**Background**

We are a small specialist maker and sell measuring equipment through dealers. Their customers are machine shops and foundries that check parts by hand, one view at a time. They want a self-contained automatic measuring station: a six-axis collaborative arm that carries a twin-camera laser scanner over a turntable, all on one cabinet. The dealer wheels it in, levels it and looks after it. We expect to build 150 a year.

**Goals**

- The arm carries 10 kg at its tool face, anywhere in its reach.
- It reaches at least 1,150 mm from the shoulder's axis to the tool face.
- Every arm joint can turn at 150°/s.
- The turntable turns without end and takes workpieces up to 75 kg and 450 mm across.
- The turntable's face lies 800 to 1,000 mm above the floor, for loading while standing.
- A drawer holds 10 kg of gauges and targets.
- When power fails, the arm and its load stay where they are.
- A dealer can exchange one arm joint on site with hand tools.

**Constraints**

- The tool face follows ISO 9409-1-50-4-M6, as customers will also fit tools of their own.
- The station runs from a 230 V single-phase socket with a 10 A fuse. It can be locked off with a padlock.
- There is an emergency stop on the station and another on the hand-held control.
- The station passes a 900 mm doorway and is at most 2,400 mm long, with all that stands out of it except loose cords.
- It weighs at most 350 kg without a workpiece.
- It stands in a workshop with dust, oil mist and the odd splash. The arm is sealed to IP54.

**Design reasoning**

**What the arm has to hold**

The worst case is the arm stretched out level with 10 kg. From the shoulder's axis to the tool face I get 610 + 560 + √(120² + 110²) = 1,333 mm. The payload alone then asks 10 × 9.81 × 1.333 = 131 N m of the shoulder. With the arm's own weight I estimate 273 N m at the shoulder and 121 N m at the elbow, both still to be tested. The first wrist joint sees 98 N × 0.163 m = 16 N m, and about 18 with the last joint's weight.

**Main choices**

| Choice | Option | At the brief's limits | Result |
|---|---|---|---|
| Joint sizes | one size for all six | heavier reducers, motors and brakes add about 183 N m at the shoulder: 456 N m | loses |
| | two sizes, the elbow a large one | 3.0 kg more at 610 mm adds 18 N m: 291 N m against 279 rated | loses |
| | three sizes | 273 N m | chosen |
| Reducer | planetary, 3 arc minutes of play | 1.2 mm of play at the tool | loses |
| | strain wave, 100:1 | practically no play, hollow | chosen |
| Deck under arm and turntable | 10 mm steel plate | 273 N m between rails 310 mm apart tilts the foot; 1.6 mm at 1.2 m | loses |
| | 20 mm steel plate | an eighth of that, 0.2 mm | chosen |

**One joint, three sizes**

Each joint is a T-shaped housing with everything round a hollow centre: output flange, reducer, motor, brake, two encoder rings and drive board. The harness runs through the middle. The housing's rear is cut at a slant, so that the output encoder ring's set screw can be reached over the low side. A wedge-shaped cap closes it.

| Joints | Needed, N m | Rated | Peak | Brake × 100 |
|---|---|---|---|---|
| base, shoulder | 273 (shoulder) | 279 | 433 | 400 |
| elbow | 121 | 140 | 204 | 200 |
| three wrists | 18 | 32 | 54 | 60 |

The large and small ratings come from the motor: 4.3 and 0.5 N m × 100 × 0.65. The elbow's is the reducer's average torque. A large motor at 2,500 rpm gives 150°/s. The output encoder has 19 bits, which is 0.016 mm at full reach. Crossed rollers inside the reducer carry the tilting load, so the output needs no bearing of its own.

The reducer alone locates the motor shaft. The rear bearing slides in its seat under a wave spring, which takes up the stack's tolerance and the warm carrier's growth.

**Links between the joints**

The upper arm is a 108 × 3 mm tube and the forearm 80 × 3. Under 10 kg they add about 0.4 and 0.2 mm of sag at the tool (mean moment × length / EI × lever). Tubes are bonded and screwed to end pieces. Each end piece meets its joint in a seam: spigot, index pin and 8 or 12 radial screws under a rubber band. A dealer opens the caps, unplugs the harness, cuts its tie on the board, peels off the joint's two bands, undoes the screws and takes out a whole joint.

**What keeps the cabinet from tipping**

Arm and turntable stand 1,206 mm apart on the one deck, which rests on a welded frame of 40 × 40 × 2 tube. With the arm stretched over the back, 273 N m tips and about 285 × 9.81 × 0.275 = 769 N m holds. That is at rest; what an emergency stop at full speed adds must still be worked out, and may ask for feet set wider. The panels carry no machine load and screw on from outside.

**Materials and processes at 150 a year**

| Pieces | Material | Process and what it asks |
|---|---|---|
| housings, elbow | A356 | sand cast round one core; as-cast walls from 3.5 mm, fits milled |
| output flanges, carriers, encoder plates, collars, foot | 6061-T6 | turned, then drilled and, where needed, milled; round shapes |
| motor shafts | C45 | turned, flats milled, bearing journal ground |
| caps | PC-ABS | moulded; 1.5° draft in the screw wells, brass limiters under the screws |
| seam bands, cord grips | NBR | pressed in moulds |
| scanner shells, cable guides | PA12 | sintered; no moulds to make, and walls need no draft |
| optical spine, bracket, turntable plate and hub | 6061-T6 | milled or turned |
| frame, deck | S235 | sawn or laser cut; frame drilled after welding |
| panels, drawer | DC01, 1.5 mm | laser cut, bent, powder coated |

Reducers, motors, brakes, bearings, encoders, cameras, lasers, rotary drive, controller, pendant, switches and castors are bought.

**Cables that twist and cables that come off**

The harness is two 48 V cores and a CAN pair, from board to board. To the elbow the cores are 4 mm²; beyond a 15 A fuse there they are 1.5 mm². A tie on each drive board and a rubber grip in each cable tube hold the harness, so it twists only between them and no plug is pulled.

The scanner's cable runs outside, strapped to the tubes, so that it comes off with the scanner when a customer fits another tool. Two bights behind the foot pay out what the base winds up.

**Build and service**

1. Build each joint on the bench, from reducer to drive board.
2. Weld and drill the frame; fit controller, deck with rotary drive, panels and drawer.
3. Bolt down the foot and add joints and tubes upward, closing each seam.
4. Plug in and tie the harness, then fit the caps.
5. Mount the scanner, strap its cable and calibrate.

Three screws open a cap and give access to the board.

**Check against the brief**

| Target | Verdict |
|---|---|
| 10 kg payload | to be tested; 273 of 279 N m by estimate |
| reach 1,150 mm | met, 1,333 mm |
| 150°/s | open: the motors are wound for 150, 210 and 240°/s, but the 48 V supply is too small for the fully loaded shoulder |
| turntable 75 kg, endless | to be tested; 25 N m turns such a part up to speed in about 0.1 s, but the drive's limit for off-centre loads is open |
| workpiece 450 mm across | met, 520 mm plate |
| table height | met, 877 mm |
| drawer 10 kg | met, slides rated 20 kg |
| holds when power fails | met by calculation, see the brake column |
| joint exchanged on site | to be tried |
| ISO 9409-1-50-4-M6 | met, four M6 on 50 mm, 63 mm spigot, 31.5 mm recess, 6 mm pin hole |
| 230 V, 10 A, padlock | met, 900 W rated; peaks of about 1,500 W before losses stay under the fuse's 2,300 W |
| two emergency stops | met, on cabinet and pendant |
| 900 mm doorway, 2,400 mm long | met, about 780 × 2,175 mm with hook and switch handle |
| 350 kg | 285 kg by estimate, to be weighed |
| IP54, workshop air | arm to be tested; the cabinet's back has open vents, so the controller's own protection from mist and splash has yet to be specified |
| 150 a year | processes suit it; not costed |

Weak spots, of which I accept only the wrists' limit and the slanted view; the rest stays open:

- The shoulder has 2% in hand, so a 10 kg load centred more than about 80 mm beyond the tool face exceeds its continuous rating at full stretch. Weighing has to confirm the estimate before release; a heavier arm needs lighter links or a larger reducer and motor.
- One large joint at rated torque and full speed takes 4.3 × 261.8 = 1,126 W before losses, of the 1,200 W at 48 V. The controller has to share the power out. The 74 W left don't cover the losses and the six brakes' 51 W, so full speed at full load needs a larger 48 V supply, within the plugs' 30 A, or the buyer's leave to go slower there.
- With the scanner's cable strapped on, each wrist is held within 100° of its working position.
- The brakes have no lever of their own. Lifting the arm off someone through them at full stretch takes about (400 / 0.65 + 273) / 1.333 = 666 N at the tool face, as the reducer's losses resist too. That is too much, so each station is to get a 24 V battery box (not in the model yet), kept in the drawer with a 2 mm key for the caps. With the main switch off, one person holds the arm up; another opens the joint's cap, moves the brake's plug from the drive board to the box and presses its button. That one brake, of 12 W or 0.5 A at most, is free for as long as the button is held. The arm then weighs 273 / 1.333 = 205 N at the tool face, and the reducer's drag comes on top. Before release for production this has to be tried under load, also for the time it takes and for caps that are hard to reach.
- Looking straight down on the table's centre, the scanner stands at most about 380 mm above the plate. Tall parts are seen at a slant.
- Measuring accuracy is not worked out here. It has to be proved on a calibrated station.

design.py (build123d, millimetres) builds the pieces and their assembly, and ends with product, the parts list, where each made piece names the folder of its shop programs. Its other words: bodies: what moves as one, the first standing still; joins: how the copies of a body hold; joints: a tree, each at 0 in the pose drawn; couples: gears, screws, belts and cables; cables: drawn only; order: each copy with the way it comes from, and how far; show: about six seconds of the product at work; carries: the load of its use; yearly: how many are made in a year; spec: the ratings, loads, sizes and flows of such a product; drives: what moves each axis; tools: tool points with their payload. Part 1 of 5:

FILE: design.py
"""Automatic 3D measuring station: a six-axis collaborative arm carries a twin-camera laser scanner over a turntable."""
import functools
import math
from types import SimpleNamespace as Sizes

from build123d import *


# ---------------------------------------------------------------- skeleton
DECK_Z = 850  # the arm's mounting face above the floor
ARM_X, TABLE_X = -586, 620  # J1 and the turntable, from the cabinet's middle
SHOULDER_Z, SHOULDER_OFFSET = 168, 180  # J2 above the deck; the upper arm beside J1
UPPER_ARM, FOREARM, ELBOW_OFFSET = 610, 560, 130
WRIST_OFFSET, FLANGE_OFFSET = 120, 110  # J4 to J5 and J5 to J6; J5 to the flange's face
POSE = Sizes(base=26, shoulder=30, elbow=80, wrist1=143, wrist2=122, wrist3=174)
TRAVEL, ELBOW_TRAVEL = 360, 165  # each way from the joint's zero
RATIO, EFFICIENCY, PAYLOAD = 100, 0.65, 10

# ---------------------------------------------------------------- threads and fits
PITCH = {2: 0.4, 2.5: 0.45, 3: 0.5, 4: 0.7, 5: 0.8, 6: 1, 8: 1.25, 10: 1.5, 12: 1.75, 16: 1.5, 20: 1.5, 22: 1.5, 23: 1, 30: 0.75}
TAP_DRILL = {2: 1.6, 2.5: 2.05, 3: 2.5, 4: 3.3, 5: 4.2, 6: 5, 8: 6.8, 10: 8.5, 12: 10.2, 20: 18.5}
CLEAR = {2: 2.4, 2.5: 2.9, 3: 3.4, 4: 4.5, 5: 5.5, 6: 6.6, 8: 9}
COUNTERBORE = {2.5: 5, 3: 6, 4: 7.5, 5: 9.5, 6: 11}
HEAD = {2: (3.8, 1.5), 2.5: (4.5, 2), 3: (5.5, 2.5), 4: (7, 3), 5: (8.5, 4), 6: (10, 5), 8: (13, 6)}  # ISO 4762: head, key
SUNK_HEAD = 2.24  # ISO 10642: head over thread
SINK = 0.2  # countersunk heads lie this far under a round face
FIT, WIDE_FIT, BOND = 0.04, 0.1, 0.06  # taken off a spigot: a close one, one between housings and links, a bonded one
PRESS, JOURNAL, FLOAT = 0.02, 0.01, 0.02  # interference of a dowel and of a bearing's ground journal; play of its outer ring
LEAD_IN = 0.5
INDEX = Sizes(d=3, long=8, proud=3.5, at=2.5, notch=4.5, hole=5)  # the pin that clocks each seam, each motor carrier and the saddle

# ---------------------------------------------------------------- seams: a spigot in a socket, radial screws, a rubber band over them
SEAM_GAP = 0.5  # between a band and the housing that turns beside it
LARGE_SEAM = Sizes(d=148, band=149, seat=144.6, bore=134, width=15, n=12, m=5, screw=16)
MEDIUM_SEAM = Sizes(d=114, band=115, seat=111, bore=102, width=12, n=8, m=4, screw=10)
SMALL_SEAM = Sizes(d=84, band=85, seat=82, bore=74, width=9, n=8, m=3, screw=10)
BAND_STRETCH, BAND_SIDE = 0.0205, 0.1  # a band is made this share smaller than its seat

# ---------------------------------------------------------------- joints: z runs from the output to the cap, the branch lies along x
CAP_RISE = ((0, 0), (0.3, 0.07), (0.6, 0.2), (0.82, 0.4), (0.95, 0.68), (1, 1))  # share of the cap's height, share of its narrowing
CAP_FLOOR, CAP_WELL, CAP_BOSS, CAP_DRAFT = 2, 6.2, 9.4, 1.5  # the three screw wells
LIMITER = Sizes(d=4.5, bore=3.2, hole=4.4)  # a knurled brass sleeve in each well's floor takes the screw's force off the plastic
GASKET, GASKET_SQUEEZED = 2, 1.35  # self-adhesive sponge, soft enough for three M3 in plastic
CAP_LIP = Sizes(step=1, thick=1.4, deep=2.6, seat=4, play=0.3, draft=0.8)  # it stands in the housing, which so takes a knock on the cap
SEAL = Sizes(high=4, wide=3, back=0.8, lip=0.3, squeeze=0.1)  # springless lip seal in the housing's mouth; it runs greased on the flange's hard anodised skirt
SEAL_GAP, SKIRT = 0.2, 5
OUTPUT_PROUD, PILOT = 3, 2  # the reducer's output above its case; centring steps
INPUT_PROUD, INPUT_THREAD = 7, 6
ROTOR_OVER, AIR_GAP, WINDING_GAP = 2, 0.6, 1.5
FLOOR, BEARING_WIDTH = 10, 7  # the motor carrier's rear wall
WAVE = Sizes(gap=1.2, high=1.8, wide=1.8, play=0.6)  # the spring behind the rear bearing: about 60, 40 and 30 N in the three sizes
LEAD_NOTCH, LEAD_ANGLE, LEAD_OUT = 10, 270, 3  # way out for the motor's leads, and how far from its root they run
PILLAR_M, PILLAR_AF, PILLAR_STUD, PILLAR_ANGLE = 3, 5.5, 5, 60
PLATE, BOARD = 3, 1.6
LEGS = Sizes(first=50, last=84, screw_angle=75, step=1.5, screw=16, grip=11, window=12, undercut=1.5)  # the encoder plate stands on three legs, centred on the motor carrier
PAD = Sizes(wide=8, thick=1.5, squeezed=1.2)  # it leads the transistors' heat into the encoder plate, and so to carrier and housing
READER = Sizes(long=16, wide=6, high=3, holes=11, m=2, screw=5, gap=0.5)
RING_HIGH, RING_HUB, RING_WEB = 2.5, 4, 1  # encoder rings
SET_SCREW = Sizes(m=2, long=3, key=0.9, angle=215)  # one in each ring's hub, reached over the housing's low side and between the plate's legs
TUBE_STEP = 0.6  # the cable tube's turned ends
BUSH = Sizes(wall=0.5, long=5, rim=1.2, squeeze=0.3)  # in the cable tube's rear end; the harness's plugs pass through it
CORD_GRIP = Sizes(long=8, squeeze=0.5, bite=0.2, web=1.2, flare=0.4)  # in its output end; threaded on the harness before the plugs are soldered
SOCKETS = Sizes(motor_encoder=91, bore=120, brake=162, thermistor=200, motor=240, output_encoder=333)  # angles on a drive board
# Plugs and their sockets. rows: heights of the contacts; pins: how far behind the mouth each row enters the board; enter: the plug's nose; tail: its length before the mouth;
# cups: solder cups in shrink sleeves behind that; hole: of a pin in the board; pegs: the socket's two
XT60 = Sizes(name="XT60", amps=30, wide=15.6, high=8.4, long=12, wall=0.8, rows=(4.2,), pins=(16.35,), pin=2.4, ways=2, pitch=7.2, enter=7.5, tail=8, cups=6, latch=0, grams=(4, 3.5), hole=2.7, pegs=None)
XT30 = Sizes(name="XT30", amps=15, wide=10.2, high=5.2, long=9, wall=0.5, rows=(2.6,), pins=(13.1,), pin=1.6, ways=2, pitch=5, enter=6, tail=6, cups=4, latch=0, grams=(1.2, 1), hole=1.9, pegs=None)
MEGA_FIT = Sizes(name="Mega-Fit", amps=23, wide=17.8, high=12.6, long=14.8, wall=0.8, rows=(3.4, 9.1), pins=(15.9, 21.4), pin=1.2, ways=3, pitch=5.7, enter=10, tail=10, cups=0, latch=4.5, grams=(6, 5),
                 hole=1.8, pegs=Sizes(d=3, behind=8.6, pitch=11.4))
MINI_FIT = Sizes(name="Mini-Fit", amps=13, wide=13.8, high=10, long=12.8, wall=0.8, rows=(2.9, 7.1), pins=(13.9, 19.4), pin=1.2, ways=3, pitch=4.2, enter=8.5, tail=11, cups=0, latch=4, grams=(3.5, 3),
                 hole=1.8, pegs=Sizes(d=3, behind=6.6, pitch=8.4))
PICO_LOCK = Sizes(name="Pico-Lock", amps=6.5, wide=16, high=2, long=7.7, wall=0.3, rows=(1,), pins=(), pin=0, ways=6, pitch=2, enter=4, tail=2, cups=0, latch=0, grams=(0.4, 0.3), hole=0, pegs=None)
# The harness is two loose silicone cores and a twisted CAN pair. bend: the cores' radius; aside: from the power socket to the CAN socket; window: x0, x1 and half width of the hole at the board's centre
TRUNK = Sizes(name="Trunk", plug=XT60, core=3.4, bend=11, aside=12.5, window=(-8.5, 6.5, 8.5), colours=("black", "red"))  # 4 mm2, base to elbow
SPUR = Sizes(name="Spur", plug=XT30, core=2.2, bend=7, aside=11, window=(-7, 3, 6), colours=("red", "black"))  # 1.5 mm2, elbow to tool
PAIR = Sizes(d=1.6, high=2, further=5, bend=5.5)  # the CAN pair, and how much further out its socket lies
# The guide lines the board's hole and leads each core in a groove of its own round the bend, up to the plug's height. back: the cores rise so far behind the axis; proud: they stand out of the grooves
GUIDE = Sizes(back=2, wall=1.4, rim=1, under=0.6, corner=2, play=0.15, proud=0.4)
TIE = Sizes(wide=2.5, thick=1, head=(4.7, 3, 4.5), hole=3)
ANCHOR = Sizes(hole=5, bite=0.3, stem=5, at=17, foot=8, high=4)  # a push-mount tie at each end of both tubes carries the harness; the tube covers its hole
PLUG_PLAY = 0.3  # of a plug's nose in its socket; the contacts centre it
LEAD_BEND = 3.3  # a motor lead's bend over its diameter


def joint_sizes(**given):
    """One size of joint, with the heights of its stack worked out."""
    j = Sizes(**given)
    gear, motor = j.gear, j.motor
    j.rated = min(gear.average, math.floor(motor.torque * RATIO * EFFICIENCY + 0.01))
    j.room = j.d - 2 * j.wall
    j.register = j.room + 2 * CAP_LIP.step
    j.register_z = round(j.cut - j.register / 2 * math.tan(math.radians(j.slant)) - CAP_LIP.seat)
    j.mouth = gear.flange + 2 * SEAL_GAP
    j.seal_seat = gear.flange + 1
    j.skirt = j.seal_seat - 2 * SEAL.high
    j.seal_z = -j.out + SKIRT - SEAL.wide
    j.spigot_z = -j.out - SEAM_GAP  # where the next link's socket begins
    j.output_z = -j.out - PILOT
    j.face_z = -j.out - j.seam.width  # the output flange's outer face
    j.seat_z = j.output_z + gear.above
    j.ledge_z = j.seat_z + j.carrier.flange
    j.input_z = j.seat_z + gear.below + INPUT_PROUD
    j.rotor_z = j.input_z + 1
    j.stack_z = j.rotor_z + ROTOR_OVER
    j.rotor_end = j.stack_z + motor.stack + ROTOR_OVER
    j.floor_z = j.stack_z + motor.stack + motor.ends + WINDING_GAP
    j.bearing_z = j.floor_z
    j.brake_z = j.floor_z + FLOOR
    j.leg_z = j.brake_z - LEGS.step
    j.shaft_end = j.brake_z + j.brake.long + 0.5 + RING_HUB
    j.track_z = j.shaft_end + 0.5 + RING_HIGH
    j.plate_z = j.track_z + READER.gap + READER.high
    j.board_z = j.plate_z + PLATE + j.pillars[0]
    j.land_z = j.board_z - PAD.squeezed
    j.boss_z = j.board_z + BOARD + j.pillars[1]
    j.tube_end = j.plate_z + j.steady.wide
    j.tracks = (j.steady.d / 2 + 11, j.steady.d / 2 + 3.5)  # motor encoder, output encoder
    j.plate_d = j.pillar_circle + 9
    j.leg_bore = j.brake.d + 2
    j.leg_m = min(PILLAR_M, j.brake.m)
    j.cable_r = max((j.carrier.d + j.bus.branch.core) / 2 + 1.2, j.plate_d / 2 + 1.4 * j.bus.branch.core)  # the harness bends clear of the board's rim
    return j


# out: output end; top: crown of the cap; cut, slant: the housing's slanted rear; branch: where its socket begins. inlet: the mouth of the branch's socket, along its chord and
# beside the axis; outlet: that of the bore's
LARGE = joint_sizes(
    name="Large", d=150, out=88, top=92, cut=61, slant=18, blend=8, seam=LARGE_SEAM, branch=SHOULDER_OFFSET - 88 - SEAM_GAP - LARGE_SEAM.width, crown=0.6,
    wall=4, cap_wall=2.8, ledge=12, tube=28, tube_bore=24, bus=Sizes(branch=TRUNK, bore=TRUNK, inlet=(36, 6), outlet=31), pillar_circle=99, pillars=(5, 15),
    gear=Sizes(size=32, flange=142, thick=11, circle=132, n=12, m=5, screw=30, body=115, below=32.5, above=25, bore=36, shaft=44, output=97, out_circle=72, out_screw=12, out_grip=6,
               input=54, in_circle=45, in_n=6, in_m=4, in_screw=30, in_grip=25, grams=(2700, 900, 400), average=281, peak=433, speed=150),
    motor=Sizes(d=115, stack=25, ends=6.5, rim=2.8, gap_d=87, bore=72, slots=24, poles=28, torque=4.3, rpm=2500, amps=24, grams=(549, 370, 367), wire=2.4),
    carrier=Sizes(flange=6, sleeve=122, d=121), shaft=Sizes(shoulder=37.4, flats=33, bore=30),
    bearing=Sizes(name="6807", bore=35, d=47, wide=BEARING_WIDTH, land=3.8, grams=27), steady=Sizes(name="6706", bore=30, d=37, wide=4, land=3, grams=8),
    brake=Sizes(d=88, long=22, circle=78, m=4, screw=25, grip=18, torque=4, watts=12, grams=(620, 50)),
    bridge=Sizes(r=24, pitch=6), plug=MEGA_FIT, header=(38.5, 10, 90), wave=0.6)
MEDIUM = joint_sizes(
    name="Medium", d=118, out=70, top=84, cut=60, slant=12, blend=6, seam=MEDIUM_SEAM, branch=61, crown=0.68,
    wall=4, cap_wall=2.5, ledge=10, tube=20, tube_bore=17, bus=Sizes(branch=TRUNK, bore=SPUR, inlet=(18, 20), outlet=22), pillar_circle=84, pillars=(5, 10),
    gear=Sizes(size=25, flange=110, thick=9, circle=102, n=12, m=4, screw=25, body=90, below=27.5, above=21, bore=29, shaft=35, output=76, out_circle=57, out_screw=10, out_grip=5,
               input=42, in_circle=35.5, in_n=6, in_m=3, in_screw=16, in_grip=12, grams=(1300, 420, 190), average=140, peak=204, speed=210),
    motor=Sizes(d=85, stack=23, ends=5.5, rim=2.2, gap_d=63, bore=51, slots=18, poles=20, torque=2.4, rpm=3500, amps=18.5, grams=(291, 170, 191), wire=2.2),
    carrier=Sizes(flange=5, sleeve=95, d=92), shaft=Sizes(shoulder=28, flats=23.6, bore=21),
    bearing=Sizes(name="6805", bore=25, d=37, wide=BEARING_WIDTH, land=3.8, grams=22), steady=Sizes(name="6705", bore=25, d=32, wide=4, land=3, grams=7),
    brake=Sizes(d=72, long=17, circle=63, m=3, screw=20, grip=14, torque=2, watts=9, grams=(350, 30)),
    bridge=Sizes(r=23, pitch=6), plug=MINI_FIT, header=(35.5, 8, 90), wave=0.4)
SMALL = joint_sizes(
    name="Small", d=86, out=62, top=64, cut=40, slant=12, blend=5, seam=SMALL_SEAM, branch=WRIST_OFFSET - 62 - SEAM_GAP - SMALL_SEAM.width, crown=0.66,
    wall=3.5, cap_wall=2.2, ledge=8, tube=15, tube_bore=12, bus=Sizes(branch=SPUR, bore=SPUR, inlet=(14, 17), outlet=18.5), pillar_circle=59, pillars=(5, 6),
    gear=Sizes(size=17, flange=80, thick=7, circle=74, n=12, m=3, screw=20, body=64, below=28.5, above=20, bore=19, shaft=24, output=54, out_circle=40, out_screw=8, out_grip=3.5,
               input=32, in_circle=27, in_n=6, in_m=2.5, in_screw=20, in_grip=15, grams=(620, 200, 120), average=39, peak=54, speed=240),
    motor=Sizes(d=60, stack=10, ends=4.5, rim=1.8, gap_d=43, bore=33, slots=18, poles=20, torque=0.5, rpm=4000, amps=5.5, grams=(68, 70, 54), wire=1.3),
    carrier=Sizes(flange=4, sleeve=68, d=66), shaft=Sizes(shoulder=21.8, flats=18.6, bore=16),
    bearing=Sizes(name="6804", bore=20, d=32, wide=BEARING_WIDTH, land=3.8, grams=18), steady=Sizes(name="6703", bore=17, d=23, wide=4, land=3, grams=4),
    brake=Sizes(d=52, long=12, circle=45, m=2.5, screw=16, grip=9.5, torque=0.6, watts=6, grams=(125, 12)),
    bridge=Sizes(r=18.5, pitch=4.4), plug=PICO_LOCK, header=(30.5, 0, 0), wave=0.3)

# ---------------------------------------------------------------- foot and links
FOOT = Sizes(d=200, rim=8, high=SHOULDER_Z + LARGE.spigot_z, circle=170, m=8, screw=30, pad=12, pocket=8.5, flank=50, dowel=8, dowel_long=16, slot=2,
             socket_z=30, socket_m=20, plug_m=23, socket_seat=30, socket_r=84)
UPPER_TUBE = Sizes(d=108, bore=102, start=130, end=UPPER_ARM - 88)  # from J2
FORE_TUBE = Sizes(d=80, bore=74, start=80, end=FOREARM - 80)  # from J3
LAP = Sizes(long=25, wall=6, n=4, m=4, screw=8, at=8, ease=0.4, play=0.1)  # a tube's end, bonded and screwed on its spigot
SHOULDER_COLLAR = Sizes(drum=103, cone=120, ring=116)
ELBOW_COLLAR = Sizes(drum=80, ring=116)
WRIST_COLLAR = Sizes(ring=85)
ELBOW = Sizes(wall=4, neck=106, step=66, ring=88, ring_from=72, blend=10, roof=5, draft=2)  # roof: the wall under the flat that clears J3's housing

# ---------------------------------------------------------------- tool end: z runs out of the flange's face
# ISO 9409-1-50-4-M6: four M6 on 50, a 6 H7 pin hole, a 31.5 H7 recess, a 63 h8 spigot
ISO9409 = Sizes(circle=50, m=6, deep=8, pin=6, recess=31.5, recess_deep=6.2, spigot=63, spigot_high=6.5)
TOOL = Sizes(d=85, back=SMALL.out + SEAM_GAP - FLANGE_OFFSET, front=-19, ring=5, ring_bore=79, room=62, floor=-13, circle=71, n=8, m=3, screw=16, grip=9, pilot=65, pilot_long=1.8,
             window=3.5, board=58, board_hole=10, post_circle=46, post=5, socket_z=-28.5, socket_m=10, socket_seat=15, socket_angle=60, button_angle=100,
             bus_plug=180, plug_r=10, loop_r=10, lead_r=20, socket_plug=-25, button_plug=15)
POST = Sizes(d=80, disc=10, long=52, wide=22, corner=3, top=56, m=6, screw=12, grip=5.5, pitch=30, spigot=5.5, pin_long=10, pin_proud=2.5, pins=(22, 6))  # the spigot centres the post before its pin enters
SADDLE = Sizes(x0=-36, x1=28, cheek=7, floor=12, top=118, corner=3, grip=5, screw=16, bolts=((-20, 97), (12, 97)))
FITTED = Sizes(d=6, long=40, m=5, thread=9.5, head=10, high=4.5, key=3, slot=1)  # ISO 7379 shoulder screws, in reamed holes of the saddle, and in a reamed hole and a slot of the spine
# the scanner's shell: x, back, front, half width, bevel
SHELL_ROWS = ((-119, 62, 118, 18, 7), (-106, 48, 134, 31, 14), (-76, 48, 140, 36, 17), (-50, 60, 128, 27, 12), (-38, 76, 116, 18, 7), (30, 76, 116, 18, 7), (36, 74, 160, 20, 9),
              (62, 64, 162, 25, 11), (82, 69, 158, 26, 12), (92, 81, 156, 28, 12), (120, 78, 158, 37, 18), (154, 74, 152, 33, 15), (166, 84, 128, 19, 8))
SHELL_WALL = 2.5
PODS = ((-57, 156, 10), (120, 176, -10))  # face of each light ring: x, z, tilt toward +x
POD = Sizes(d=60, root=68, long=38, back=7)
CAMERA = Sizes(long=64, body=29, body_long=28, lens=28, ring=54, ring_bore=30, ring_long=12, holes=18, screw=20, bar=15)
LASER = Sizes(x=46, long=50, side=16, window=12, holes=10, screw=25, grip=20)
SPINE = Sizes(thick=12, back=86, front=106, corner=4.5)
SHELL_SCREWS, SHELL_BOSS, SHELL_GRIP = ((-97, 90), (101, 97)), 10, 3
HANDLE_BOSS, SLEEVE = 15, Sizes(d=10, bore=6.3, hole=10.3)  # the saddle's bolts clamp the spine through steel sleeves
SCANNER_BOARD = Sizes(x0=58, x1=94, z0=92, z1=130, thick=4, holes=((64, 97), (86, 97)), screw=10)
FRONT_BAR = Sizes(x0=-36, x1=38, z0=147, z1=155, half=6)
GUARD = Sizes(outer=((-117, 108), (-120, 148), (-114, 160), (-104, 159), (-88, 146), (-100, 126)), inner=((-113, 134), (-114, 147), (-109, 153), (-98, 145), (-103, 137)), half=8)
SCANNER_CABLE, CABLE_PORT = 5, Sizes(x=-93, z=SHELL_ROWS[1][1], hole=9, boot=16)
STRAP = Sizes(wide=8, thick=1.2, upper=(190, 480), fore=(150, 440))

# ---------------------------------------------------------------- cabinet
SHEET, BEND = 1.5, 2
RETURN, CORNER = 18, BEND + 1.5 * SHEET  # flanges round the front's sheets; how far short of a corner each ends
EDGE_BREAK = 0.3  # the outer sheets' cut edges are deburred on both sides
HEM = Sizes(radius=0.75, leg=7)
TUBE, TUBE_WALL, TUBE_CORNER = 40, 2, 4  # the frame
CABINET = Sizes(half=965, end=1020, gap=2, front=-415, back=360, top=DECK_Z + SHEET, flat=320, slope_z=765, apron_z=655, band_z=560, bottom=100, back_z=835, lap_z=795,
                trim_front=-395, trim_slope_z=762, trim_slope_y=-330)
DECK = Sizes(long=1600, wide=320, thick=20, rails=(450, 760), bolt_y=120, m=8, bolt=20, access=16, bore=130)
TRIM_PLAY = 2.5  # between the welded frame and the end trims, all round
# The frame is drilled from templates once it is welded
FRAME = Sizes(half=CABINET.end - SHEET, front=CABINET.trim_front + SHEET + TRIM_PLAY, back=CABINET.back - 2 * SHEET, top=DECK_Z - DECK.thick, top_front=-CABINET.flat, holes=(380, 880), post_holes=(60, 590))
PANEL_SCREW = Sizes(d=4.2, long=13, pilot=3.3, clear=5.5, head=8, high=3.1, washer=10)  # its toothed washer earths the sheet, on a spot left bare
TOOTHED = Sizes(d=8, thick=0.5, teeth=12, deep=0.8)
CLINCH = {4: Sizes(hole=5.4, d=7.9, high=2, shank=0.9)}  # self-clinching nuts
PULL = Sizes(half=292, gap=3, z0=581, z1=622, deep=50, floor=610)  # the drawer's front, between the two dark bands; floor: where its slope ends
TRAY = Sizes(half=270, back=-5, z=566, high=65)  # the drawer, for the scanner's gauges and targets
SLIDE = Sizes(y=-360, z=596, long=350, high=35, deep=10, steel=1.2, inner=26.6, ball=4, track=5.8, travel=245, fixed=(37, 165, 325), moving=(35, 175, 315), hole=4.3, m=4)
SLIDE_SCREW = Sizes(long=5, head=8, high=1.5, key=2)  # the slides take 4 mm screws with heads under 2 high
BEARER = Sizes(thick=4, top=616)  # a pair carries the slides; they are welded in on a gauge
BACK_PANEL = Sizes(top=822, ledges=(-700, 700), grips=(-300, 300), grip_z=620)  # unscrewed, it stands on its ledges behind the top cover's lap
LEDGE = Sizes(wide=60, leg=20)
GRIP = Sizes(long=110, wide=36, corner=5, deep=22, rim=4, wall=2)  # snap-in recessed grip and its cut-out
BARB, SNAP_PLAY = 0.5, 0.1  # of grips and grommets
VENTS = Sizes(long=120, wide=8, pitch=20, rows=8, x=(-600, 600), z=260)
SHELF = Sizes(half=428, front=-378, back=345, thick=4)
FOOT_PLATE = Sizes(long=80, wide=60, thick=15, m=12, y=(-330, 275))
CONTROLLER = Sizes(long=410, wide=235, high=307, lug=20, lug_thick=2, holes=(215, 90), m=4, screw=6)
CORDS = {"mains": (8, -1, -90), "data": (10, 1, -20), "pendant": (7, 1, -90), "arm": (10, -1, 90), "scanner": (5, -1, 160)}  # diameter, side of the shelf, y of its clip
CLIP = Sizes(x=370, wide=12, thick=1, tab=10)
LUG = Sizes(x=422, y=150, washer=9, washer_thick=0.5)  # the frame's earth
STUD = Sizes(y=-50, z=600, m=4, long=10, nut=7, nut_high=3.2)  # the switch panel's earth
END_PORT, TOP_PORT = Sizes(y=-140, z=505, hole=40, bore=32), Sizes(x=ARM_X + 10, y=265)
GROMMET = Sizes(d=46, flange=2.2, long=9, wall=1.4)
SPARE_HOLES = Sizes(y=-130, z=679, pitch=(40, 22), d=4.5)  # for a cord hanger
HOOK = Sizes(y=150, wide=80, z0=588, z1=681, out=95, lip=18, thick=3, bend=5, corner=10, m=4, screw=8, holes=50, screw_z=668)
PENDANT = Sizes(off=22, wide=300, high=210, thick=45, corner=25, handle=170, bar=22, slot=(120, 36), screen=(218, 137, 2), bezel=1.2, stop=(125, -22), stop_d=30, stem=16, stop_high=22, travel=4)
COIL = Sizes(turns=4, r=85, pitch=7.5, out=14, straight=245)  # the pendant's 5 m of cord hang behind it on the hook
# In the left end, over the mains cord's gland
MAIN_SWITCH = Sizes(z=700, plate=(90, 130), flange=4, case=(70, 100), deep=85, play=1, holes=(60, 116), m=4, screw=8, dial=64, dial_high=12, knob=50, bar=(64, 14, 22), shackle=8, shaft=8)
SWITCH_WASHER = Sizes(d=9, bore=4.3, thick=0.8)  # ISO 7089
GLAND = Sizes(m=16, hole=16.2, thread=8, flats=19, high=25, nut=22, nut_high=5)
STOP = Sizes(x=-900, hole=22.3)
START = Sizes(x=-770, hole=22.2)  # start and reset
TABLE = Sizes(d=520, thick=15, z=DECK_Z + 12, bore=80, circle=100, n=6, m=6, screw=45, grip=8, rings=((200, 8), (320, 12), (440, 12)), ring_m=8)
HUB = Sizes(d=116, z=DECK_Z - 15, spigot=4)  # solid: it is the floor of the plate's centre hole
ROTARY = Sizes(side=170, flange=15, holes=144, m=8, screw=30, case=150, deep=55, output=120, bore=70, motor=60, motor_long=130, motor_at=100, dowel=6, dowel_long=16, dowels=152)
DIAMOND = Sizes(head=5.94, land=1, relieved=4.4)  # the rotary drive's second pin only clocks it: its lands stand square to the line between the pins
SAMPLE = Sizes(block=(105, 60, 48), plate=(170, 90, 10), tilt=(8, -10, 25))

# ---------------------------------------------------------------- stop button, start button and earth lug, as sold
EMERGENCY_STOP_D = 22  # threaded body in the hole
EMERGENCY_STOP_COLLAR = 29.5  # collar diameter
EMERGENCY_STOP_COLLAR_H = 11  # collar height
EMERGENCY_STOP_HEAD = 40  # mushroom head diameter
EMERGENCY_STOP_HEAD_H = 19  # head height
EMERGENCY_STOP_RISE = 39  # head's top above the panel, without a key
EMERGENCY_STOP_TRAVEL = 5  # travel to the latch
EMERGENCY_STOP_KEY_D = 0  # lock barrel in the head, 0 for twist release
EMERGENCY_STOP_PANEL = 2  # panel thickness that it is drawn for
EMERGENCY_STOP_MAX_PANEL = 5  # thickest panel
EMERGENCY_STOP_NUT = 29  # fixing ring diameter
EMERGENCY_STOP_NUT_H = 6  # fixing ring height
EMERGENCY_STOP_DEEP = 47  # depth behind the panel's front, without solder tabs
EMERGENCY_STOP_BLOCK_W = 10  # width of one contact block
EMERGENCY_STOP_BLOCK_L = 38  # length of the contact blocks
EMERGENCY_STOP_BLOCKS = 2  # contact blocks side by side
EMERGENCY_STOP_SCREW = 5.5  # head of a terminal screw, turned from behind (0: solder tabs)
EMERGENCY_STOP_TERM_W = 0  # solder tab's width (0: screw terminals)
EMERGENCY_STOP_TERM_T = 0  # solder tab's thickness
EMERGENCY_STOP_TERM_L = 0  # solder tab's length
START_BARREL = 22  # barrel thread, major diameter
START_HEAD = 25  # head diameter
START_HEAD_H = 2.2  # head height
START_BUTTON = 17  # button diameter
START_RAISE = 0.3  # how far the button stands above the head
START_TRAVEL = 3  # button travel
START_THREAD_L = 16  # threaded length behind the panel's front
START_DEPTH = 30  # depth behind the panel's front, without the tabs
START_TABS = [[-5.5, 0], [0, 0], [5.5, 0]]  # tabs' places, x and y
START_TAB_L = 7  # tab length
START_NUT = 25  # nut across flats
START_PANEL = 2  # panel thickness for which the nut is drawn
START_NUT_H = 3  # nut height
RING_TERMINAL_HOLE = 4.3  # hole in the ring
RING_TERMINAL_B = 8.5  # ring's outer diameter
RING_TERMINAL_T = 0.8  # ring thickness
RING_TERMINAL_F = 7.8  # from the stud's axis to the sleeve
RING_TERMINAL_H = 10.5  # sleeve length
RING_TERMINAL_BARREL = 4.0  # barrel's outer diameter; its bore is BARREL - 2 T
RING_TERMINAL_BARRELL = 4.8  # barrel length
RING_TERMINAL_SLEEVE = 4.9  # sleeve diameter before crimping


# ================================================================ features
UP, DOWN = (Align.CENTER, Align.CENTER, Align.MIN), (Align.CENTER, Align.CENTER, Align.MAX)
ALONG_X, FLIP = Rot(0, 90, 0), Rot(180, 0, 0)


def polar(r, angle):
    return r * math.cos(math.radians(angle)), r * math.sin(math.radians(angle))


def bolt_circle(d, n, z, start=0, down=False):
    """Places on a circle at height z; their z looks out of the face."""
    return [Pos(*polar(d / 2, start + 360 * k / n), z) * (FLIP if down else Pos()) for k in range(n)]


def radial(d, n, z, start=None):
    """Places round a drum; their z looks outward."""
    return [Rot(0, 0, (180 / n if start is None else start) + 360 * k / n) * Pos(d / 2, 0, z) * ALONG_X for k in range(n)]


def chamfered(points):
    """(diameter, z) corners of a turned outline; a third number chamfers that corner."""
    out = []
    for k, (d, z, *size) in enumerate(points):
        if not size:
            out.append((d, z))
            continue
        for other in (points[k - 1], points[(k + 1) % len(points)]):
            dr, dz = (other[0] - d) / 2, other[1] - z
            share = size[0] / math.hypot(dr, dz)
            out.append((d + 2 * dr * share, z + dz * share))
    return out


def section(points):
    """Half section for a revolve about z."""
    with BuildSketch(Plane.XZ) as half:
        Polygon(*[(d / 2, z) for d, z in chamfered(points)], align=None)
    return half.sketch


def ring(d, bore, z0, z1, edge=0):
    corner = (edge,) if edge else ()
    return section([(bore, z0), (d, z0, *corner), (d, z1, *corner), (bore, z1)])


def drill(places, d, depth):
    with Locations(*[at * Pos(0, 0, SINK) for at in places]):
        Cylinder(d / 2, depth + SINK, align=DOWN, mode=Mode.SUBTRACT)


def tap(places, m, depth):
    """Blind thread, drilled three pitches deeper."""
    drill(places, m, depth)
    drill(places, TAP_DRILL[m], depth + 3 * PITCH[m])


def counterbore(places, m, depth, grip):
    drill(places, COUNTERBORE[m], depth - grip)
    drill(places, CLEAR[m], depth)


def countersink(places, m, depth):
    across = SUNK_HEAD * m + 4 * SINK
    drill(places, CLEAR[m], depth)
    with Locations(*[at * Pos(0, 0, SINK) for at in places]):
        Cone(m / 2, across / 2, (across - m) / 2, align=DOWN, mode=Mode.SUBTRACT)


def spigot_thread(seam):
    return seam.screw + SINK - (seam.seat - seam.bore) / 2 + 1.5 * PITCH[seam.m] + 0.5


def socket_holes(seam, z):
    """The radial screws of a socket whose band is centred at z."""
    return radial(seam.seat, seam.n, z)


def spigot_holes(seam, z):
    return radial(seam.bore - WIDE_FIT, seam.n, z)


def spigot_pin(seam, shoulder):
    """Where the index pin stands out of a spigot, next to its shoulder."""
    return radial(seam.bore - WIDE_FIT, 1, shoulder - INDEX.at, 0)


def socket_notch(seam, rim):
    """The notch for that pin. rim: the middle of the socket's end, with z looking out."""
    with Locations(rim * Pos((seam.bore + seam.seat) / 4, 0)):
        Box(seam.seat - seam.bore, INDEX.d + FIT, INDEX.notch, align=DOWN, mode=Mode.SUBTRACT)


# ================================================================ joints
def rear_plane(j, lift=0):
    return Plane(Pos(0, 0, j.cut) * Rot(0, -j.slant, 0)).offset(lift)


@functools.cache
def housing_skin(j_name):
    """Barrel and branch, blended, both left long."""
    j = SIZES[j_name]
    with BuildPart() as skin:
        with Locations((0, 0, -j.out - 20)):
            Cylinder(j.d / 2, j.out + j.top + 50, rotation=(0, 0, 180), align=UP)
        with Locations(ALONG_X):
            Cylinder(j.seam.d / 2, j.branch + 40, align=UP)
        fillet([e for e in skin.edges() if e.geom_type not in (GeomType.CIRCLE, GeomType.LINE)], j.blend)
    return skin.part


def housing_room(j, stock=0, out=0):
    """What the core leaves free: mouth, ledge, motor room, the cap's register, and the branch down to the ledge. stock: metal left in the bores; out: how far it runs past the ends."""
    top = j.ledge_z + j.ledge
    with BuildPart() as room:
        revolve(section([(0, -j.out - out), (j.mouth - 2 * stock, -j.out - out), (j.mouth - 2 * stock, j.ledge_z - stock), (j.carrier.sleeve - 2 * stock, j.ledge_z - stock),
                         (j.carrier.sleeve - 2 * stock, top), (j.room, top, 1.5), (j.room, j.register_z), (j.register - 2 * stock, j.register_z + stock), (j.register - 2 * stock, j.top + out),
                         (0, j.top + out)]), Axis.Z)
        with BuildSketch(Plane.YZ):
            Circle(j.seam.bore / 2 - 2)
            with Locations((0, top + 3)):
                Rectangle(j.d, j.d, align=(Align.CENTER, Align.MAX), mode=Mode.SUBTRACT)
        extrude(amount=j.branch)
        with BuildSketch(Plane.YZ.offset(j.branch - 0.5 + stock)):
            Circle(j.seam.bore / 2 - stock)
        extrude(amount=j.seam.width + 0.5 + out)
        if stock:
            with BuildSketch(Plane.YZ.offset(j.branch)):
                Circle(j.seam.bore / 2 - 2)
                with Locations((0, top + 3)):
                    Rectangle(j.d, j.d, align=(Align.CENTER, Align.MAX), mode=Mode.SUBTRACT)
            extrude(amount=stock)
    return room.part


def branch_holes(j):
    return [ALONG_X * at for at in socket_holes(j.seam, j.branch + j.seam.width / 2)]


def gear_holes(j, z, down=True):
    return bolt_circle(j.gear.circle, j.gear.n, z, 180 / j.gear.n, down)


def carrier_pin(j, z, down=True):
    return bolt_circle(j.gear.circle, 1, z, 0, down)


def branch_rim(j):
    return Pos(j.branch + j.seam.width, 0, 0) * ALONG_X


def slanted_disc(j, d, lift):
    """A cylinder's section, parallel to the housing's rear and lift above it."""
    stretch = 1 / math.cos(math.radians(j.slant))
    with BuildSketch(Plane(Pos(0, 0, lift * stretch) * rear_plane(j).location)) as disc:
        Ellipse(d / 2 * stretch, d / 2)
    return disc.sketch.face()


def housing(j):
    with BuildPart() as part:
        add(housing_skin(j.name))
        split(bisect_by=Plane.XY.offset(-j.out), keep=Keep.TOP)
        split(bisect_by=Plane.YZ.offset(j.branch), keep=Keep.BOTTOM)
        split(bisect_by=rear_plane(j), keep=Keep.BOTTOM)
        with BuildSketch(Plane.YZ.offset(j.branch)):  # the band's seat
            Circle(j.seam.seat / 2)
        extrude(amount=j.seam.width)
        add(housing_room(j), mode=Mode.SUBTRACT)
        drill([Pos(0, 0, -j.out) * FLIP], j.seal_seat, SKIRT)
        for at, d in ((Pos(0, 0, -j.out) * FLIP, j.seal_seat), (Pos(0, 0, j.ledge_z) * FLIP, j.carrier.sleeve), (branch_rim(j), j.seam.bore)):
            with Locations(at):
                Cone(d / 2, d / 2 + LEAD_IN, LEAD_IN, align=DOWN, mode=Mode.SUBTRACT)
        drill(gear_holes(j, j.ledge_z), j.gear.m, j.ledge + 2)
        drill(carrier_pin(j, j.ledge_z), INDEX.d + WIDE_FIT, INDEX.hole)
        countersink(branch_holes(j), j.seam.m, (j.seam.seat - j.seam.bore) / 2 + 1)
        socket_notch(j.seam, branch_rim(j))
    return part.part


def cap_body(j, wall=0):
    """The wedge-shaped dome, or the room in it."""
    base, rims = j.cut + GASKET_SQUEEZED / math.cos(math.radians(j.slant)), []
    for rise, narrowing in CAP_RISE:
        slant = math.atan(math.tan(math.radians(j.slant)) * (1 - rise))
        r = j.d / 2 * (1 - (1 - j.crown) * narrowing) - wall * (1 - 0.8 * narrowing)
        with BuildSketch(Plane(Pos(0, 0, base + (j.top - wall - base) * rise) * Rot(0, -math.degrees(slant), 0))) as rim:
            Ellipse(r / math.cos(slant) + 0.001, r)
        rims.append(rim.sketch.face())
    with BuildPart() as dome:
        loft(rims)
    return dome.part


def pillar_places(j, z):
    return bolt_circle(j.pillar_circle, 3, z, PILLAR_ANGLE)


def cap_wells(j, d, z):
    """Three drafted cones that open toward the crown."""
    high = j.top + 2 - z
    with BuildPart() as wells:
        with Locations(*pillar_places(j, z)):
            Cone(d / 2, d / 2 + high * math.tan(math.radians(CAP_DRAFT)), high, align=UP)
    return wells.part


def lip_bore(j):
    """The drafted room inside the cap's lip, left long."""
    r, slope = (j.register - CAP_LIP.play) / 2 - CAP_LIP.thick, math.tan(math.radians(CAP_LIP.draft))
    with BuildPart() as bore:
        Cone(r + j.cut * slope, r - (j.top - j.cut) * slope, j.top, align=UP)
    return bore.part


def cap_lip(j):
    d = j.register - CAP_LIP.play
    rims = [slanted_disc(j, d + 2 * lift * math.tan(math.radians(CAP_DRAFT)), lift) for lift in (-CAP_LIP.deep, GASKET_SQUEEZED)]
    with BuildPart() as lip:
        loft(rims)
        add(lip_bore(j), mode=Mode.SUBTRACT)
    return lip.part


def cap_room(j):
    with BuildPart() as room:
        add(cap_body(j, j.cap_wall))
        add(lip_bore(j), mode=Mode.INTERSECT)
        add(cap_wells(j, CAP_BOSS, j.boss_z), mode=Mode.SUBTRACT)
    return room.part


def cap_outside(j):
    with BuildPart() as outside:
        add(cap_body(j))
        add(cap_wells(j, CAP_WELL, j.boss_z + CAP_FLOOR), mode=Mode.SUBTRACT)
        drill(pillar_places(j, j.boss_z + CAP_FLOOR), LIMITER.hole, CAP_FLOOR)
    return outside.part


def cap(j):
    with BuildPart() as part:
        add(cap_outside(j))
        add(cap_room(j), mode=Mode.SUBTRACT)
        add(cap_lip(j))
    return part.part


def cap_gasket(j):
    stretch = 1 / math.cos(math.radians(j.slant))
    with BuildPart() as part:
        with BuildSketch():
            Ellipse((j.d / 2 - 0.3) * stretch, j.d / 2 - 0.3)
            Ellipse(j.register / 2 * stretch, j.register / 2, mode=Mode.SUBTRACT)
        extrude(amount=GASKET)
    return part.part


def band(seam):
    with BuildPart() as part:
        revolve(ring(seam.band, round(seam.seat * (1 - BAND_STRETCH), 1), BAND_SIDE, seam.width - BAND_SIDE, LEAD_IN), Axis.Z)
    return part.part


def flange_outline(j):
    """Output flange, from the bore's outer end round the outside to its inner end."""
    gear, spigot, collar_z, top = j.gear, j.seam.bore - WIDE_FIT, j.seal_z - 0.5, -j.out + SKIRT
    return [(j.tube - TUBE_STEP, j.face_z, 0.3), (spigot, j.face_z, LEAD_IN), (spigot, j.spigot_z), (gear.flange, j.spigot_z), (gear.flange, collar_z, 0.3), (j.skirt, collar_z),
            (j.skirt, top, 0.8), (gear.body + 2, top), (gear.body + 2, -j.out), (gear.output, -j.out, 0.3), (gear.output, j.output_z), (j.tube - TUBE_STEP, j.output_z)]


def output_holes(j, z):
    return bolt_circle(j.gear.out_circle, j.gear.n, z, down=True)


def seam_z(j):
    return j.spigot_z - j.seam.width / 2


def output_flange(j):
    with BuildPart() as part:
        revolve(section(flange_outline(j)), Axis.Z)
        counterbore(output_holes(j, j.face_z), j.gear.m, j.output_z - j.face_z, j.gear.out_grip)
        tap(spigot_holes(j.seam, seam_z(j)), j.seam.m, spigot_thread(j.seam))
        drill(spigot_pin(j.seam, j.spigot_z), INDEX.d - PRESS, INDEX.hole)
    return part.part


def cable_tube_outline(j):
    end, shoulder = j.tube - TUBE_STEP - BOND, j.track_z - RING_HIGH
    return [(j.tube_bore, j.face_z), (end, j.face_z, 0.2), (end, j.output_z), (j.tube, j.output_z), (j.tube, shoulder), (end, shoulder), (end, j.tube_end, 0.2), (j.tube_bore, j.tube_end)]


def cable_tube(j):
    with BuildPart() as part:
        revolve(section(cable_tube_outline(j)), Axis.Z)
    return part.part


def wave_z(j):
    """The reducer locates the shaft. The rear bearing's outer ring slides, greased, in its seat; a wave spring here preloads it, and takes up the stack's tolerance and the warm carrier's growth."""
    return j.bearing_z + BEARING_WIDTH


def carrier_outline(j):
    """Motor carrier: the outside from the flange to the rear, then the bores back to the flange."""
    gear, motor, c = j.gear, j.motor, j.carrier
    gear_end, stack_end, pilot = j.seat_z + gear.below + 1, j.stack_z + motor.stack, j.leg_bore - FIT
    winding_room, lip = motor.d - 2 * motor.rim + 1.6, j.bearing.d - 3
    step = [(motor.d, gear_end, LEAD_IN), (gear.body, gear_end)] if motor.d < gear.body else []
    return [(gear.body, j.seat_z, LEAD_IN), (gear.flange, j.seat_z, 0.3), (gear.flange, j.ledge_z, 0.3), (c.sleeve - WIDE_FIT, j.ledge_z), (c.sleeve - WIDE_FIT, gear_end + 2), (c.d, gear_end + 4),
            (c.d, j.leg_z, 0.3), (pilot, j.leg_z), (pilot, j.brake_z, 0.3), (lip, j.brake_z), (lip, wave_z(j) + WAVE.gap), (j.bearing.d + FLOAT, wave_z(j) + WAVE.gap), (j.bearing.d + FLOAT, j.floor_z, LEAD_IN),
            (winding_room, j.floor_z), (winding_room, stack_end), (motor.d, stack_end), *step]


def leg_holes(j, z):
    return bolt_circle((j.leg_bore + j.plate_d) / 2, 3, z, LEGS.screw_angle)


def brake_holes(j, z):
    return bolt_circle(j.brake.circle, 3, z)


def notch_root(j):
    return j.brake.d / 2 + LEAD_NOTCH / 2 - 2


def carrier(j):
    with BuildPart() as part:
        revolve(section(carrier_outline(j)), Axis.Z)
        drill(gear_holes(j, j.seat_z), CLEAR[j.gear.m], j.carrier.flange)
        drill(carrier_pin(j, j.seat_z), INDEX.d - PRESS, j.carrier.flange)
        tap(leg_holes(j, j.leg_z), j.leg_m, LEGS.screw - LEGS.grip + 1)
        drill(brake_holes(j, j.brake_z), j.brake.m, FLOOR)
        with BuildSketch(Plane.XY.offset(j.brake_z)):
            with Locations(Rot(0, 0, LEAD_ANGLE) * Pos(notch_root(j) + 10, 0)):
                SlotCenterToCenter(20, LEAD_NOTCH)
        extrude(amount=-FLOOR - 4, mode=Mode.SUBTRACT)
    return part.part


def shaft_outline(j, stock=0):
    """stock: left on the journal's diameter for grinding."""
    s, cup, seat, step = j.shaft, j.input_z - PILOT - 1, j.motor.bore - BOND, j.shaft_end - RING_HUB
    rim, journal = j.motor.bore + 4, j.bearing.bore + JOURNAL + stock
    return [(j.gear.input, cup, 0.3), (rim, cup, 0.3), (rim, j.rotor_z), (seat, j.rotor_z), (seat, j.rotor_end, LEAD_IN), (s.shoulder, j.rotor_end), (s.shoulder, j.bearing_z), (journal, j.bearing_z),
            (journal, step, 0.3), (s.flats - FIT, step), (s.flats - FIT, j.shaft_end, 0.3), (s.bore, j.shaft_end), (s.bore, j.input_z), (j.gear.input, j.input_z)]


def input_holes(j, z):
    return bolt_circle(j.gear.in_circle, j.gear.in_n, z)


def input_sink(j):
    return round(j.rotor_end - j.input_z - j.gear.in_grip, 2)


def motor_shaft(j):
    with BuildPart() as part:
        revolve(section(shaft_outline(j)), Axis.Z)
        drill(input_holes(j, j.rotor_end), CLEAR[j.gear.in_m], j.rotor_end - j.input_z)
        if input_sink(j):
            drill(input_holes(j, j.rotor_end), COUNTERBORE[j.gear.in_m], input_sink(j))
        with BuildSketch(Plane.XY.offset(j.brake_z + 1)):  # four flats drive the brake disc
            Circle(j.bearing.bore)
            Rectangle(j.shaft.flats, j.shaft.flats, mode=Mode.SUBTRACT)
        extrude(amount=j.brake.long + 10, mode=Mode.SUBTRACT)
    return part.part


def reader_places(j):
    """The motor's reader and the output's, under the plate."""
    return [Rot(0, 0, angle) * Pos(r, 0, j.plate_z) for r, angle in zip(j.tracks, (SOCKETS.motor_encoder, SOCKETS.output_encoder))]


def reader_holes(j, z):
    return [at * Pos(0, side * READER.holes / 2, z) for at in reader_places(j) for side in (-1, 1)]


def plate_outline(j, top):
    seat = j.steady.d + FLOAT
    return [(j.leg_bore, j.leg_z, 0.3), (j.plate_d, j.leg_z, 0.3), (j.plate_d, top), (seat, top), (seat, j.plate_z, 0.3), (j.leg_bore, j.plate_z)]


def window_arc(j):
    """Radius, first angle and sweep of the middle line of a window between two legs."""
    r = j.leg_bore / 2 - LEGS.undercut + LEGS.window / 2
    end = math.degrees(LEGS.window / 2 / r)
    return r, LEGS.last + end, LEGS.first + 120 - LEGS.last - 2 * end


def heat_land(j, z):
    """What lies under the six transistors."""
    with BuildSketch(Plane.XY.offset(z)) as land:
        with Locations(Rot(0, 0, SOCKETS.motor) * Pos(j.bridge.r, 0)):
            RectangleRounded(PAD.wide, 6 * j.bridge.pitch, 2)
    return land.sketch


def encoder_plate(j):
    top = j.plate_z + PLATE
    r, first, sweep = window_arc(j)
    with BuildPart() as part:
        revolve(section(plate_outline(j, top)), Axis.Z)
        with BuildSketch(Plane.XY.offset(j.leg_z)):  # ways for the leads
            for k in range(3):
                SlotArc(CenterArc((0, 0), r, first + 120 * k, sweep, mode=Mode.PRIVATE), LEGS.window)
        extrude(amount=top - j.leg_z, dir=(0, 0, 1), mode=Mode.SUBTRACT)
        extrude(heat_land(j, top), j.land_z - top)
        counterbore(leg_holes(j, top), j.leg_m, top - j.leg_z, LEGS.grip)
        tap(pillar_places(j, top), PILLAR_M, PILLAR_STUD + 1)
        drill(reader_holes(j, PLATE), CLEAR[READER.m], PLATE)
    return part.part


def socket_radius(j, name):
    """Where the mouth of a signal socket lies; it faces the rim."""
    return j.plate_d / 2 - (2 if name == "thermistor" else 4)


# A socket's place is the middle of its mouth, on the board's face, with x looking out of it.
def branch_socket(j):
    """It lies on a chord, so that plug, cups and bend end over the branch."""
    along, beside = j.bus.inlet
    return Rot(0, 0, -math.degrees(math.asin(beside / j.cable_r))) * Pos(along, beside)


def bore_socket(j):
    return Rot(0, 0, SOCKETS.bore) * Pos(j.bus.outlet, -PAIR.d / 2) * Rot(0, 0, 180)


def motor_socket(j):
    out, across, turn = j.header
    return Rot(0, 0, SOCKETS.motor) * Pos(out, across) * Rot(0, 0, turn)


def can_socket(bus, power, facing):
    """Beside a power socket that faces the rim (1) or the axis (-1)."""
    return power * Pos(facing * PAIR.further, -bus.aside)

def lanes(bus, pitch=0, web=0):
    """y and diameter of the two cores and the CAN pair, side by side about their middle."""
    pitch = pitch or bus.core + web
    first = (pitch + web + PAIR.d) / 2
    return [(first, bus.core), (first - pitch, bus.core), (first - pitch - web - (bus.core + PAIR.d) / 2, PAIR.d)]


def guide_centre(bus):
    """x and z of the centre of the harness's bend over the guide."""
    return bus.bend - GUIDE.back, bus.plug.rows[0] - bus.bend


def guide_lanes(bus):
    """y, diameter and bend of each strand on the guide; their backs lie level, under the tie."""
    return [(-y, d, bus.bend + (bus.core - d) / 2) for y, d in lanes(bus, bus.plug.pitch)]


def board_window(bus, more=0):
    x0, x1, half = bus.window
    with BuildSketch() as window:
        with Locations(((x0 + x1) / 2, 0)):
            RectangleRounded(x1 - x0 + 2 * more, 2 * (half + more), GUIDE.corner + more)
    return window.sketch


def tie_x(bus):
    return guide_centre(bus)[0] + TIE.wide / 2


def tie_holes(j, z):
    return [Rot(0, 0, SOCKETS.bore) * Pos(tie_x(j.bus.bore), side * (j.bus.bore.window[2] + TIE.thick / 2), z) for side in (-1, 1)]


def board_sockets(j):
    return (j.bus.branch.plug, branch_socket(j)), (j.bus.bore.plug, bore_socket(j)), (j.plug, motor_socket(j))


def drill_socket(c, at):
    """A board's holes for the pins and pegs of a socket."""
    if c.pins:
        drill([at * Pos(-c.pins[c.rows.index(z)], y) for y, z in contacts(c)], c.hole, BOARD)
    if c.pegs:
        drill([at * Pos(-c.pegs.behind, side * c.pegs.pitch / 2) for side in (-1, 1)], c.pegs.d, BOARD)


def drive_board(j):
    with BuildPart() as part:
        with BuildSketch():
            Circle(j.plate_d / 2)
            add(board_window(j.bus.bore), rotation=SOCKETS.bore, mode=Mode.SUBTRACT)
        extrude(amount=BOARD)
        drill(pillar_places(j, BOARD), 3.2, BOARD)
        drill(tie_holes(j, BOARD), TIE.hole, BOARD)
        for plug, at in board_sockets(j):
            drill_socket(plug, Pos(0, 0, BOARD) * at)
    return part.part


def saddle(bus, r, y=0):
    """Side view of the guide's back at radius r: a quarter circle and the level bed under the tie."""
    x, z = guide_centre(bus)
    with BuildSketch(Plane.XZ.offset(-y)) as side:
        with BuildLine():
            RadiusArc((x - r, z), (x, z + r), r)
            Polyline((x, z + r), (x + TIE.wide, z + r), (x + TIE.wide, z), (x - r, z))
        make_face()
    return side.sketch


def cable_guide(bus):
    """z = 0 is the board's top. The strands slip in through the gap in its frame, and the tie holds it down with them."""
    (x0, _, half), g, low = bus.window, GUIDE, BOARD + GUIDE.under
    with BuildPart() as part:
        extrude(saddle(bus, bus.bend + bus.core / 2 - g.proud), half, both=True)
        extrude(board_window(bus, bus.bend) - board_window(bus, -g.play), -bus.bend, mode=Mode.SUBTRACT)
        split(bisect_by=Plane.XY.offset(-low), keep=Keep.TOP)
        for more, high in ((-g.play, -low), (g.rim, g.rim)):  # the collar in the hole, and the rim on the board
            with BuildSketch():
                add(board_window(bus, more))
                add(board_window(bus, -g.wall), mode=Mode.SUBTRACT)
                with Locations((x0, 0)):
                    Rectangle(4 * g.wall, bus.core, mode=Mode.SUBTRACT)
            extrude(amount=high)
        for y, d, bend in guide_lanes(bus):
            extrude(saddle(bus, bend + d, y) - saddle(bus, bend - d / 2, y), d / 2 + g.play, both=True, mode=Mode.SUBTRACT)
    return part.part


def cord_grip(j):
    """Pressed into the cable tube, it closes on each strand, so that the twist ends here."""
    g, barrel = CORD_GRIP, j.tube_bore + CORD_GRIP.squeeze
    with BuildPart() as part:
        revolve(section([(0, -g.long), (barrel, -g.long, 1), (barrel, 0), (j.tube, 0), (j.tube, BUSH.rim), (0, BUSH.rim)]), Axis.Z)
        for y, d in lanes(j.bus.bore, web=g.web):
            drill([Pos(0, y, BUSH.rim)], d - g.bite, BUSH.rim + g.long)
            with Locations((0, y, -g.long)):
                Cone((d - g.bite) / 2 + g.flare, (d - g.bite) / 2, 3 * g.flare, align=UP, mode=Mode.SUBTRACT)
    return part.part


# ---------------------------------------------------------------- bought parts of a joint
def gear_thread(j):
    return j.gear.out_screw - j.gear.out_grip + 1.5


def reducer_case(j):
    g = j.gear
    top, seat, hole = j.output_z + OUTPUT_PROUD, j.seat_z, g.output + 0.9
    with BuildPart() as part:
        revolve(section([(hole, top), (g.body - FIT, top, 0.8), (g.body - FIT, seat - g.thick), (g.flange, seat - g.thick, 0.3), (g.flange, seat, 0.3), (g.body - FIT, seat), (g.body - FIT, seat + g.below, 0.8),
                         (g.shaft + 0.9, seat + g.below), (g.shaft + 0.9, seat - 2), (hole, seat - 2)]), Axis.Z)
        drill(gear_holes(j, seat - g.thick), CLEAR[g.m], g.thick)
    return part.part


def reducer_output(j):
    with BuildPart() as part:
        revolve(ring(j.gear.output - FIT, j.gear.shaft + 0.9, j.output_z, j.seat_z - 2.3, LEAD_IN), Axis.Z)
        drill(output_holes(j, j.output_z), j.gear.m, gear_thread(j))
    return part.part


def reducer_input(j):
    g, hub = j.gear, j.input_z - INPUT_PROUD + 0.4
    with BuildPart() as part:
        revolve(section([(g.bore, j.output_z + 1), (g.shaft, j.output_z + 1), (g.shaft, hub), (g.input - FIT, hub), (g.input - FIT, j.input_z, 0.3), (g.bore, j.input_z)]), Axis.Z)
        drill(input_holes(j, j.input_z), g.in_m, INPUT_THREAD)
    return part.part


def stator(j):
    m = j.motor
    with BuildPart() as part:
        with BuildSketch(Plane.XY.offset(j.stack_z)):
            Circle((m.d - BOND) / 2)
            Circle(m.gap_d / 2, mode=Mode.SUBTRACT)
            with PolarLocations(m.gap_d / 2, m.slots):  # slot mouths
                Rectangle(2.4, 1.2, mode=Mode.SUBTRACT)
        extrude(amount=m.stack)
    return part.part


def windings(j):
    m = j.motor
    outer, inner = m.d - 2 * m.rim, m.gap_d + 2.6
    with BuildPart() as part:
        for z, way in ((j.stack_z, -1), (j.stack_z + m.stack, 1)):
            tip = z + way * m.ends
            revolve(section([(inner, z), (outer, z), (outer, tip, 1.4), (inner, tip, 1.4)]), Axis.Z)
            with Locations((0, 0, tip)):
                with PolarLocations((outer + inner) / 4, m.slots):  # between the coils
                    Box((outer - inner) / 2 + 2, 1, 1.5 * m.ends, mode=Mode.SUBTRACT)
    return part.part


def rotor(j):
    m = j.motor
    with BuildPart() as part:
        with BuildSketch(Plane.XY.offset(j.rotor_z)):
            Circle(m.gap_d / 2 - AIR_GAP)
            Circle(m.bore / 2, mode=Mode.SUBTRACT)
            with PolarLocations(m.gap_d / 2 - AIR_GAP, m.poles):  # between the magnets
                Rectangle(4, 0.5, mode=Mode.SUBTRACT)
        extrude(amount=j.rotor_end - j.rotor_z)
    return part.part


def bearing_inner(b):
    with BuildPart() as part:
        revolve(ring(b.bore + b.land, b.bore, 0, b.wide), Axis.Z)
    return part.part


def bearing_outer(b):
    with BuildPart() as part:
        revolve(ring(b.d, b.bore + b.land + 0.6, 0, b.wide, 0.3), Axis.Z)
    return part.part


def wave_spring(j):
    """Four waves, at their free height."""
    d, swing = j.bearing.d - WAVE.play, WAVE.high - j.wave
    crest = [((k / 8 - 1.25) * (d - WAVE.wide) / 2, swing * (1 - math.cos(2 * math.pi * (k / 8 - 1.25))) / 2) for k in range(21)]
    with BuildPart() as part:
        with BuildSketch(Plane.XZ):
            with BuildLine():
                under, over = Spline(*crest), Spline(*[(x, z + j.wave) for x, z in crest])
                Line(under @ 0, over @ 0)
                Line(under @ 1, over @ 1)
            make_face()
        extrude(amount=d, both=True)
        revolve(ring(d, d - 2 * WAVE.wide, -1, WAVE.high + 1), Axis.Z, mode=Mode.INTERSECT)
    return part.part


def brake_disc_span(j):
    return j.brake_z + 2, j.brake_z + 2 + j.brake.long / 5


def brake_body(j):
    """Friction plate, sleeves, armature and coil, released."""
    b, (z0, z1), bore = j.brake, brake_disc_span(j), j.bearing.bore + 5
    with BuildPart() as part:
        revolve(ring(b.d, bore, j.brake_z, z0 - 0.1), Axis.Z)
        revolve(ring(b.d, bore, z1 + 0.1, j.brake_z + b.long, LEAD_IN), Axis.Z)
        with Locations(*brake_holes(j, j.brake_z)):
            Cylinder(b.m, b.long / 2, align=UP)
        counterbore(brake_holes(j, j.brake_z + b.long), b.m, b.long, b.grip)
    return part.part


def brake_disc(j):
    z0, z1 = brake_disc_span(j)
    with BuildPart() as part:
        with BuildSketch(Plane.XY.offset(z0)):
            Circle(j.bearing.bore / 2 + 0.1)
            Rectangle(j.shaft.flats + 0.06, j.shaft.flats + 0.06, mode=Mode.INTERSECT)
        hole = extrude(amount=z1 - z0, mode=Mode.PRIVATE)
        with Locations((0, 0, z0)):
            Cylinder(j.brake.circle / 2 - j.brake.m - 0.8, z1 - z0, align=UP)
        add(hole, mode=Mode.SUBTRACT)
    return part.part


def ring_screws(j):
    """The outer ends of the set screws, whose tips bear on the motor shaft and on the cable tube."""
    return [radial(d + 2 * SET_SCREW.long, 1, z, SET_SCREW.angle)[0]
            for d, z in ((j.shaft.flats - FIT, j.shaft_end - (RING_HUB + RING_WEB) / 2), (j.tube - TUBE_STEP - BOND, (j.track_z + j.plate_z) / 2))]


def motor_ring(j):
    inner, outer, hub = 2 * j.tracks[0] - 7, 2 * j.tracks[0] + 6, j.shaft.flats + 2 * SET_SCREW.long
    with BuildPart() as part:
        revolve(section([(j.shaft.flats, j.shaft_end - RING_HUB), (hub, j.shaft_end - RING_HUB), (hub, j.shaft_end - RING_WEB), (outer, j.shaft_end - RING_WEB), (outer, j.track_z), (inner, j.track_z),
                         (inner, j.shaft_end), (j.shaft.flats, j.shaft_end)]), Axis.Z)
        drill(ring_screws(j)[:1], SET_SCREW.m, SET_SCREW.long + 1)
    return part.part
